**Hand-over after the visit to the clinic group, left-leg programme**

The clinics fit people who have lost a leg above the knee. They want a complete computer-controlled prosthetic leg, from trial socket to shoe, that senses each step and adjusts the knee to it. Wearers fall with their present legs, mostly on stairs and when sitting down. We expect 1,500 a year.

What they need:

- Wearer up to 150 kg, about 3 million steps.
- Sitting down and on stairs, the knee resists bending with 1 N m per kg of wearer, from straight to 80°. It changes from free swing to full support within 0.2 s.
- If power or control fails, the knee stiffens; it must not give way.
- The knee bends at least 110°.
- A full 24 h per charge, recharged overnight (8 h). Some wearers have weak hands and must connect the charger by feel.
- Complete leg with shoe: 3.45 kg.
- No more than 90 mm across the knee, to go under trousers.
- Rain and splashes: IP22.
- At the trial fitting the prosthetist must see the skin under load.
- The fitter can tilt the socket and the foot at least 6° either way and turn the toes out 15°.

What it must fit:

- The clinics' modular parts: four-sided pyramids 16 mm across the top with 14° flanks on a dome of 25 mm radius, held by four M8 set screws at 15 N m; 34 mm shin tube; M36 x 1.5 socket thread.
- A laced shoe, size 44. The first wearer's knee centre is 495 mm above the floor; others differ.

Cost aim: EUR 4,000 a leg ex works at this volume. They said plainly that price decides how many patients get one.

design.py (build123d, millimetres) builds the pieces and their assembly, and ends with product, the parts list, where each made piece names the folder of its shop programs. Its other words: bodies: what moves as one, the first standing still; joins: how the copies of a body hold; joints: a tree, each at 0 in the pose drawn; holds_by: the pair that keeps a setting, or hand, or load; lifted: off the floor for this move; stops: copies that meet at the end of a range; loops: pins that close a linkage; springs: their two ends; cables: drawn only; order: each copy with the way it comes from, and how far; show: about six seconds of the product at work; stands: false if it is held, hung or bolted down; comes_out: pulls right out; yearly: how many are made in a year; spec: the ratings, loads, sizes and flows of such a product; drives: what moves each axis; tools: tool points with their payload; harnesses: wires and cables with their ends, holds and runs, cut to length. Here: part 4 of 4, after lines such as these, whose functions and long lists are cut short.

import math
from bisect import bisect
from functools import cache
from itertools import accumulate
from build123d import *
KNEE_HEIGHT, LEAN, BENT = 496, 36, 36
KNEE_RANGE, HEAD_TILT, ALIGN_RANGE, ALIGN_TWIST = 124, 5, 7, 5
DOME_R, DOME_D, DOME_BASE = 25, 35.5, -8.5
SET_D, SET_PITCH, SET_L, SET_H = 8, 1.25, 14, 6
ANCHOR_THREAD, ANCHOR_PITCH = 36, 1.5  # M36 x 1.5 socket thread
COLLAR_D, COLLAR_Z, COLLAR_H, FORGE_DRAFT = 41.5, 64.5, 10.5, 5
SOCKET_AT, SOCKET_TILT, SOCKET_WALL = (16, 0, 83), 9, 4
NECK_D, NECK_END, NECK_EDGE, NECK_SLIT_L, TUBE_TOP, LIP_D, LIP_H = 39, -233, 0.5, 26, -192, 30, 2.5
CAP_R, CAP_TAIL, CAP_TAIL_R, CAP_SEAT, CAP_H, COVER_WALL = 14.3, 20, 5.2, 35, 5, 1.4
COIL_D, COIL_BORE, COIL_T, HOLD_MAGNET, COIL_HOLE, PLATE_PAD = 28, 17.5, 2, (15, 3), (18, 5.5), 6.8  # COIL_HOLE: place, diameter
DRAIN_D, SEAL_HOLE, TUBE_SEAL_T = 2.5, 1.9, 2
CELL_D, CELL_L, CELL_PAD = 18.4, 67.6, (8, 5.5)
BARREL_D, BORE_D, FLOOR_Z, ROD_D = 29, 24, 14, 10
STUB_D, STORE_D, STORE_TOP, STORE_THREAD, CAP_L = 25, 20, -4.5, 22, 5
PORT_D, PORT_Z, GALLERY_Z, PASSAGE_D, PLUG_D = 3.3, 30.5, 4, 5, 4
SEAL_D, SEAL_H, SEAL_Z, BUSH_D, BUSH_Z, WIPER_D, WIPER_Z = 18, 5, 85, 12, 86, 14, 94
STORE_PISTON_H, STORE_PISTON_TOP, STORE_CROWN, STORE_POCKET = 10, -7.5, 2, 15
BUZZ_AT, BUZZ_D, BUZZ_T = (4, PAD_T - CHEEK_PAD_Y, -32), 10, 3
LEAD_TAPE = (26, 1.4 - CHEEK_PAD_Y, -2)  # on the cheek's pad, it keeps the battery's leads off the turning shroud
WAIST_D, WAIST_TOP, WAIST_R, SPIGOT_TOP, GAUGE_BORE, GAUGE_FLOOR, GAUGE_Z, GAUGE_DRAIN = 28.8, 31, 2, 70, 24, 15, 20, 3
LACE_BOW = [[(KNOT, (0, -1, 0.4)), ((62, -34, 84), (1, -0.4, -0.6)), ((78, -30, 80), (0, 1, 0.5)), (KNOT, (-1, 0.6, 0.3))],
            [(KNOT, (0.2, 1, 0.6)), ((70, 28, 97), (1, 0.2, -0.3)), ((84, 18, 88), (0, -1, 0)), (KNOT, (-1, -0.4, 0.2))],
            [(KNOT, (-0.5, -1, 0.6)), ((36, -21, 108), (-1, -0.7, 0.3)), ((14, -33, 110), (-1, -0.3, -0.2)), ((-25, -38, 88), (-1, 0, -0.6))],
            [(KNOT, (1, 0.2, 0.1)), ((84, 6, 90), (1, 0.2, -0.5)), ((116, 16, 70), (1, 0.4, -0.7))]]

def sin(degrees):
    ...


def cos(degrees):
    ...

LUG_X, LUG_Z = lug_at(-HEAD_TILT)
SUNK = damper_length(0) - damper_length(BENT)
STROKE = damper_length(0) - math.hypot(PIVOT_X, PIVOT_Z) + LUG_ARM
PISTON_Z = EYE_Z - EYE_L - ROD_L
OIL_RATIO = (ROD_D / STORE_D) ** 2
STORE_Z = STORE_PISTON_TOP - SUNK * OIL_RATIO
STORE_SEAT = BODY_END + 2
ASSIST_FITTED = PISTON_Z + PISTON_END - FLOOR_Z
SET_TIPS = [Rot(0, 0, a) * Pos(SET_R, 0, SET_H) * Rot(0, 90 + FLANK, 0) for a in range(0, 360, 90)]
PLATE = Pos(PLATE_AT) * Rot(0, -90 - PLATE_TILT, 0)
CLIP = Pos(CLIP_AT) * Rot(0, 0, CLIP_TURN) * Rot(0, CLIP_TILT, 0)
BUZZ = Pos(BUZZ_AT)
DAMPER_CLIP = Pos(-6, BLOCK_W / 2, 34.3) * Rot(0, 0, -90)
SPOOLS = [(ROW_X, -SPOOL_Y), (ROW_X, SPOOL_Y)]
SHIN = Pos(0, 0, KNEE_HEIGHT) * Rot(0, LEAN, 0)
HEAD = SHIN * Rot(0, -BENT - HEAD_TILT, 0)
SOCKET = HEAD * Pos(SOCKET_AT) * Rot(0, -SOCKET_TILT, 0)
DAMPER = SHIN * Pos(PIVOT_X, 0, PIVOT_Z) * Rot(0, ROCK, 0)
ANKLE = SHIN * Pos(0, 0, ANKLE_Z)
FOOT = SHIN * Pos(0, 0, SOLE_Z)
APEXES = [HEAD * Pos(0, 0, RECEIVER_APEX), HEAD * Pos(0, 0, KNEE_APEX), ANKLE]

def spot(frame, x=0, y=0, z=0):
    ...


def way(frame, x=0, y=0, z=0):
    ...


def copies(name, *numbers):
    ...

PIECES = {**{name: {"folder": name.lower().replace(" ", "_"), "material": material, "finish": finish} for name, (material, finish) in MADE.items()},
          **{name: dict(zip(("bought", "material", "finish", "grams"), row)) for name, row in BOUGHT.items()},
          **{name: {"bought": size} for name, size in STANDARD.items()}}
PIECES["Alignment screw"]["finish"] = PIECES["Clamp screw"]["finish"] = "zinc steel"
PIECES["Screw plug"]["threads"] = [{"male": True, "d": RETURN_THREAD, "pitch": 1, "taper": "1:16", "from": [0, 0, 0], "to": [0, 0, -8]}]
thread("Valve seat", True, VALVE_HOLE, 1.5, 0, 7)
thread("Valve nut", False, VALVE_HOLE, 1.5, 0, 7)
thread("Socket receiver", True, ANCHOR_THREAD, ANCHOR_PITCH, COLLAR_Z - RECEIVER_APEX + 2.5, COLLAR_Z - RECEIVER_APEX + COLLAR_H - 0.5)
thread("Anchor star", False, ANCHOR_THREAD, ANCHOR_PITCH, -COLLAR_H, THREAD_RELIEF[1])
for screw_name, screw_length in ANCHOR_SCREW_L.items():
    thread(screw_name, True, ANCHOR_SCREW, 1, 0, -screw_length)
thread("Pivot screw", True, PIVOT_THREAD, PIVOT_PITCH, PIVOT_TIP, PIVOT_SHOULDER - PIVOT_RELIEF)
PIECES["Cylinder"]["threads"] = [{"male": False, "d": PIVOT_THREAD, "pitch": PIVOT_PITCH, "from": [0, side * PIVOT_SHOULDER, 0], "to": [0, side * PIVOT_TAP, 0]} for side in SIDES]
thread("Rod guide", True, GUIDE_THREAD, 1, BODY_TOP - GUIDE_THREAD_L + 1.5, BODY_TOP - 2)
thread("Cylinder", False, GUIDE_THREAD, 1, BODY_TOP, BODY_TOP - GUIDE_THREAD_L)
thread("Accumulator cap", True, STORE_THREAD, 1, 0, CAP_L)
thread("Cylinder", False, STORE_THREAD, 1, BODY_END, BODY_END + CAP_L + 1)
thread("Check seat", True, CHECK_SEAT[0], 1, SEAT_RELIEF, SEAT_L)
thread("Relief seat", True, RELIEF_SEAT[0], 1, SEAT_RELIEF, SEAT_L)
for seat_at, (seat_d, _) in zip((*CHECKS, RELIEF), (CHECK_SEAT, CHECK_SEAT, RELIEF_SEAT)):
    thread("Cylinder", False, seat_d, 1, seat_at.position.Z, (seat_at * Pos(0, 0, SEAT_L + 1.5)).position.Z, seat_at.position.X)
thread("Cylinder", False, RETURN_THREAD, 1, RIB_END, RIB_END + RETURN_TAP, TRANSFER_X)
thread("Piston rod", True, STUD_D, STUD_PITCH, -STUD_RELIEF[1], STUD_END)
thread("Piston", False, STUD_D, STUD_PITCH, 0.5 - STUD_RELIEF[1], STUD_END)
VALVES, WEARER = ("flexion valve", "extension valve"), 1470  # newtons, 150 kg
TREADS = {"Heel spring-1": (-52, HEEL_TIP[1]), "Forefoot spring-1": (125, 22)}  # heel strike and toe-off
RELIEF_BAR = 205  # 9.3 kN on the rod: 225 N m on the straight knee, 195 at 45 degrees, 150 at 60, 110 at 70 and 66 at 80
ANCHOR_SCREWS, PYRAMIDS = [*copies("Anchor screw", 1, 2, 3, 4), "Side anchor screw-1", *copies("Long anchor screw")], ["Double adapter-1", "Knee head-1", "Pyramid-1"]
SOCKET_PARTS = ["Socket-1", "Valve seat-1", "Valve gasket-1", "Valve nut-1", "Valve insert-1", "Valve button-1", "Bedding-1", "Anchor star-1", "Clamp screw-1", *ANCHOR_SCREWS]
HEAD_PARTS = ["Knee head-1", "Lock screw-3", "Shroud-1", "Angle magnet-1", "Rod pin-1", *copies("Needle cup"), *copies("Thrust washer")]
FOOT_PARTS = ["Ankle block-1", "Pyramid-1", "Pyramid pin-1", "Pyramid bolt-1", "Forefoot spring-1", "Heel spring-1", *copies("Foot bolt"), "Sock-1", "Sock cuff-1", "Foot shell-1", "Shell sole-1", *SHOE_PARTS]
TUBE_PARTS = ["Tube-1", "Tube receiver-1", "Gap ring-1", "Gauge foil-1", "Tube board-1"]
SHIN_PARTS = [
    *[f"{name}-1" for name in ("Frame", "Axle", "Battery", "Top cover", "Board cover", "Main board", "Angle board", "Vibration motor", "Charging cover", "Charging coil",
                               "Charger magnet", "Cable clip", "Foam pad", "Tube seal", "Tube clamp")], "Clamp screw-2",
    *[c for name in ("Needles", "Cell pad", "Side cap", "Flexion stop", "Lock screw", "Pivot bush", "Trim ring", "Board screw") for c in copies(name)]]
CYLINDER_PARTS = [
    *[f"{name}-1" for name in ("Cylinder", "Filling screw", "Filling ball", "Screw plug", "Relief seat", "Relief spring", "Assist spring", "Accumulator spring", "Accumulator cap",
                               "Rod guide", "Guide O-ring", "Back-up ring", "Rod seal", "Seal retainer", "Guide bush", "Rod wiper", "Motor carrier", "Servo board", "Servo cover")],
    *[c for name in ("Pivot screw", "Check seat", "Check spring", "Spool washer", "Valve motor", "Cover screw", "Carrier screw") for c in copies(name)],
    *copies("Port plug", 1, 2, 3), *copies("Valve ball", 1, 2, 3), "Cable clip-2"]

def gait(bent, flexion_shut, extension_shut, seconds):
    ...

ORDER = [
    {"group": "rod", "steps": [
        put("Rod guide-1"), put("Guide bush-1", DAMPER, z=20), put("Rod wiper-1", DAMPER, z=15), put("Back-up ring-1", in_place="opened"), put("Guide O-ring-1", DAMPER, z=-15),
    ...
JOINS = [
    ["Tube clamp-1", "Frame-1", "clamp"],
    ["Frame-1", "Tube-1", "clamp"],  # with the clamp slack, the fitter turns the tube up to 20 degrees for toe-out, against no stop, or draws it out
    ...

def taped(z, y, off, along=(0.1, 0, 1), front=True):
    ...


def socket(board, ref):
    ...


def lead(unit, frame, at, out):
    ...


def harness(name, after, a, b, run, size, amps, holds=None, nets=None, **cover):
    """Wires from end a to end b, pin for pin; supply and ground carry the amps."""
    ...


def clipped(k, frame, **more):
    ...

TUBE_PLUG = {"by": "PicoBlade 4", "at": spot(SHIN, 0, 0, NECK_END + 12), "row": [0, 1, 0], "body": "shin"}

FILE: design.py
# CELL, 3.0 to 4.2 V from the protected cell, feeds two fuses. VBAT, 0.5 A: regulator, beeper and vibration motor. VMOT, 1.25 A: the servo board, by the latched servo cable.
# +5V 0.4 A from the charging coil feeds the charger, which reads the cell's thermistor. +3V3, 30 mA: controller, inertial sensor, angle and tube boards.
# VM, 5 V from the servo board's step-up converter, feeds its two bridges and charges its reserve.
# Valve motors, pulsed to 3 V, 0.25 A each, limited to 0.5 A and started in turn. The servo board's own controller counts both motors' turns and reads the damper's temperature.
# Knee angle: angle cable to an analogue input. Gauges: tube board's converter, by the tube cable's two-wire bus.
# There is no stop button. If VMOT or the main board's orders stop, the servo board turns both valves to safe damping from its 0.5 F reserve, and sounds an alarm with a motor's winding.
HARNESSES = [
    harness("Battery leads", "Battery-1", lead("Battery", SHIN, (5, -CELL_L / 2 - 0.5, 0), (1, -0.5, 0)), {**socket("Main", "BT1"), "amps": 1, "mm2": 0.09},
            [33, spot(SHIN, 12, -CAP_SEAT - 2.2), spot(SHIN, 16.5, -CAP_SEAT - 2, -0.5), spot(SHIN, 19.2, -32.5, -1), spot(SHIN, 20.8, -25.5, -1.2), "tape", 17], "AWG28 silicone", 0.7,
            {"tape": {"by": "tape", "on": "Frame-1", "at": spot(SHIN, *LEAD_TAPE), "along": way(SHIN, x=1)}}, cover="sleeve"),
    harness("Angle cable", "Angle board-1", socket("Angle", "J1"), {**socket("Main", "J1"), "keyed": "too short to reach the battery's socket"},
            [28, spot(SHIN, 22, 23, -31)], "AWG32 PTFE", 0.01),
    harness("Vibration leads", "Vibration motor-1", lead("Vibration motor", SHIN * BUZZ, (BUZZ_D / 2, BUZZ_T / 2, 0), (1, 0.2, 0)),
            {**socket("Main", "J2"), "keyed": "red marker sleeve; the coil's leads have none"}, [30, spot(SHIN, 22, -23, -31)], "AWG32 PTFE", 0.07),
    harness("Coil leads", "Vibration motor-1", lead("Charging coil", SHIN * PLATE, (COIL_D / 2, 0, -COVER_WALL - COIL_T / 2), (1, 0, -0.2)), socket("Main", "J3"),
            [38, spot(SHIN * PLATE, COIL_HOLE[0] + 0.5, -0.5, -6.5), "t1", 54, "t2", 62, "t3", 27], "AWG30 silicone", 0.3,
            {"t1": taped(-129, -21, 1.4, (1, -0.4, 0.4), front=False), "t2": taped(-112, -22.5, 1, (0.5, 0.1, 1)), "t3": taped(-56, -21.5, 1)}),
    harness("Tube lead", "Vibration motor-1", {**TUBE_PLUG, "out": way(SHIN, z=1), "mates": "Tube cable.b"}, {**socket("Main", "J5"), "fitted_in_place": True},
            [62, *[spot(SHIN, 7 * cos(90 * k), 7 * sin(90 * k), -209 + 3 * k) for k in range(4)], "seal", 33, "t1", 52, "t2", 52, "t3", 24], "AWG30 silicone", 0.01,
            {"seal": {"by": "Tube seal-1", "at": spot(SHIN, z=TUBE_TOP + LIP_H - TUBE_SEAL_T / 2), "along": way(SHIN, z=1)},
             "t1": taped(-170, -12, 1.3), "t2": taped(-120, -14, 1.3), "t3": taped(-70, -12, 1.3)}),
    harness("Tube cable", "Tube board-1", socket("Tube", "J1"), {**TUBE_PLUG, "out": way(SHIN, z=-1), "mates": "Tube lead.a"},
            [80, *[spot(SHIN, 8 * cos(90 * k), 8 * sin(90 * k), -242 + 2 * k) for k in range(5)]], "AWG30 silicone", 0.01),
    harness("Gauge leads", "Gauge foil-1", lead("Gauge foil", ANKLE, (0, GAUGE_BORE / 2 - 0.85, GAUGE_Z + 2), (-1, -0.8, 0)), socket("Tube", "J2"),
            [94, *[spot(ANKLE, 8.5 * cos(60 * k), 8.5 * sin(60 * k), GAUGE_Z - 3 + 2 * k) for k in range(3, 9)]], "AWG32 PTFE", 0.01, nets="gauges"),
    # plugged and clipped to the damper before its cover goes on, and to the frame while the damper still swings back on its pivots
    harness("Servo cable", "Cable clip-2", socket("Servo", "J1"), {**socket("Main", "J4"), "after": "Pivot screw-2"},
            [32, "damper", 70, spot(SHIN, -8, 22, -125), spot(SHIN, 0, 22, -127), spot(SHIN, 8, 22, -123), spot(SHIN, 15, 21, -112), "frame", 23, "tape", 24], "AWG28 silicone", 0.6,
            {"damper": clipped(2, DAMPER * DAMPER_CLIP), "frame": clipped(1, SHIN * CLIP, after="Pivot screw-2"), "tape": {**taped(-68, 17, 1.4, (0.3, -0.5, 1)), "after": "Pivot screw-2"}},
            cover="sleeve"),
]

# Each pyramid tilts about its dome's centre: name and the two bodies.
# A fitter backs one screw off and drives the opposite one in, and the turn is only the play between slack screws, no setting; here all four are backed off
ALIGNMENTS = [("socket alignment", "adapter", "receiver"), ("knee alignment", "head", "adapter"), ("ankle alignment", "shin", "foot")]
BACKED_OFF, UNSCREWED = 3.5 * 360, 13 * 360


def screws_of(k):
    return copies("Alignment screw", *range(4 * k + 1, 4 * k + 5))


def alignment(k):
    name, base, moved = ALIGNMENTS[k]
    receiver, tilt = base if moved == "foot" else moved, [-ALIGN_RANGE, ALIGN_RANGE]
    return [{"name": name, "type": "ball", "on": base, "moves": moved, "at": spot(APEXES[k], z=-DOME_R), "axis": way(APEXES[k], z=1),
             "range": {"tilt": tilt, "lean": tilt, "turn": [-ALIGN_TWIST, ALIGN_TWIST]}, "after": {screw.lower(): BACKED_OFF for screw in screws_of(k)}, "holds_by": [screws_of(k)[0], PYRAMIDS[k]]},
            *[{"name": screw.lower(), "type": "screw", "on": receiver, "moves": screw.lower(), "at": spot(APEXES[k] * tip, z=9), "axis": way(APEXES[k] * tip, z=1), "pitch": SET_PITCH,
               "range": [0, UNSCREWED], "comes_out": True} for screw, tip in zip(screws_of(k), SET_TIPS)]]


product = {
    "name": "Microprocessor prosthetic leg",
    "yearly": 1500,
    "pieces": PIECES,
    "bodies": {
        "head": HEAD_PARTS,
        "adapter": ["Double adapter-1"],
        "receiver": ["Socket receiver-1"],
        "socket": SOCKET_PARTS,
        "shin": SHIN_PARTS + TUBE_PARTS,
        "foot": FOOT_PARTS,
        **{screw.lower(): [screw] for k in range(3) for screw in screws_of(k)},
        "cylinder": CYLINDER_PARTS,
        "rod": ["Piston rod-1", "Piston-1", "Piston O-ring-1", "Glide ring-1", "Wear ring-1", "Extension bumper-1", "Eye bush-1"],
        "accumulator": ["Accumulator piston-1", "Accumulator O-ring-1"],
        **{name: [f"Valve spool-{k}", f"Spool O-ring-{k}", f"Coupling slider-{k}", f"Motor shaft-{k}"] for k, name in enumerate(VALVES, 1)},
    },
    "joins": JOINS,
    "joints": [
        *alignment(1), *alignment(0),
        {"name": "socket turn", "type": "screw", "on": "receiver", "moves": "socket", "at": spot(HEAD, z=COLLAR_Z + COLLAR_H / 2), "axis": way(HEAD, z=1), "pitch": ANCHOR_PITCH,
         "range": [0, 7.5 * 360], "comes_out": True, "holds_by": ["Anchor star-1", "Socket receiver-1"]},
        # the wearer's thigh swings the knee, and oil behind the two valves brakes or holds it
        {"name": "knee", "type": "hinge", "on": "head", "moves": "shin", "at": spot(SHIN), "axis": [0, 1, 0], "range": [-BENT, KNEE_RANGE - BENT], "holds_by": "load", "lifted": True},
        *alignment(2),
        {"name": "damper pivot", "type": "hinge", "on": "shin", "moves": "cylinder", "at": spot(DAMPER), "axis": [0, 1, 0]},
        {"name": "piston", "type": "slide", "on": "cylinder", "moves": "rod", "at": spot(DAMPER, z=BUSH_Z), "axis": way(DAMPER, z=1), "range": [SUNK - STROKE - 0.05, SUNK + 0.05]},
        {"name": "accumulator", "type": "slide", "on": "cylinder", "moves": "accumulator", "at": spot(DAMPER, z=STORE_Z - 5), "axis": way(DAMPER, z=1),
         "range": [(SUNK - STROKE) * OIL_RATIO, SUNK * OIL_RATIO], "holds_by": "load"},
        *[{"name": name, "type": "hinge", "on": "cylinder", "moves": name, "at": spot(DAMPER, x, y, PORT_Z), "axis": way(DAMPER, z=1), "range": [0, 90]} for name, (x, y) in zip(VALVES, SPOOLS)],
    ],
    "loops": [{"between": ["rod", "head"], "at": spot(HEAD, LUG_X, 0, LUG_Z), "axis": [0, 1, 0]}],
    "stops": [{"joint": "knee", "at": -BENT, "between": ["Extension bumper-1", "Seal retainer-1"]}, {"joint": "knee", "at": KNEE_RANGE - BENT, "between": ["Knee head-1", "Flexion stop-1"]},
              *[{"joint": name, "at": at, "between": [f"Valve spool-{k}", "Motor carrier-1"]} for k, name in enumerate(VALVES, 1) for at in (0, 90)]],
    "springs": [{"copy": "Accumulator spring-1", "from": ["cylinder", spot(DAMPER, z=STORE_SEAT)], "to": ["accumulator", spot(DAMPER, z=STORE_Z - STORE_CROWN)]},
                {"copy": "Assist spring-1", "from": ["cylinder", spot(DAMPER, z=FLOOR_Z)], "to": ["rod", spot(DAMPER, z=FLOOR_Z + ASSIST_FITTED)]}],
    "drives": [{"joint": name, "by": [f"Valve motor-{k}", f"Motor shaft-{k}"], "rated": 0.02, "peak": 0.04, "speed": 900} for k, name in enumerate(VALVES, 1)],
    "tools": [{"on": "Shoe sole-1", "at": spot(FOOT), "payload_kg": 150}],  # the wearer's weight, which the oil carries and no motor
    "harnesses": HARNESSES,
    "cables": [{"d": 3.5, "finish": "#111113 fabric", "through": [["foot", spot(FOOT, *at), way(FOOT, *heading)] for at, heading in lace]} for lace in LACE_BOW],
    "order": ORDER,
    "show": [gait(65, 15, 0, 0.7), gait(0, 55, 25, 1), gait(12, 70, 35, 0.6), gait(0, 70, 50, 0.5), gait(90, 50, 0, 1.8), gait(BENT, 0, 0, 1.4)],
    "stands": False,  # it is worn, or held by the fitter
    "spec": {
        "grams": 3450,
        "volts": 3.6, "ip": 22, "run_hours": 24,
        "loads": [*[{"on": spring, "newtons": WEARER, "way": way(FOOT, z=1), "at": spot(FOOT, x, 0, z)} for spring, (x, z) in TREADS.items()],
                  {"on": "Socket-1", "newtons": WEARER, "way": way(HEAD, z=-1), "at": spot(SOCKET, z=SOCKET_WALL)}, {"in": "Cylinder-1", "bar": RELIEF_BAR}],
        "flows": [{"of": "oil", "bar": bar, "in": spot(DAMPER, 7, 0, z), "out": spot(DAMPER, 5, 0, STORE_TOP - 2), "open": {valve: 0}, "shut": {name: 90 for name in VALVES}, "bore": 2}
                  for valve, bar, z in ((VALVES[0], RELIEF_BAR, PORT_Z), (VALVES[1], 30, PISTON_Z + 5))],
    },
}
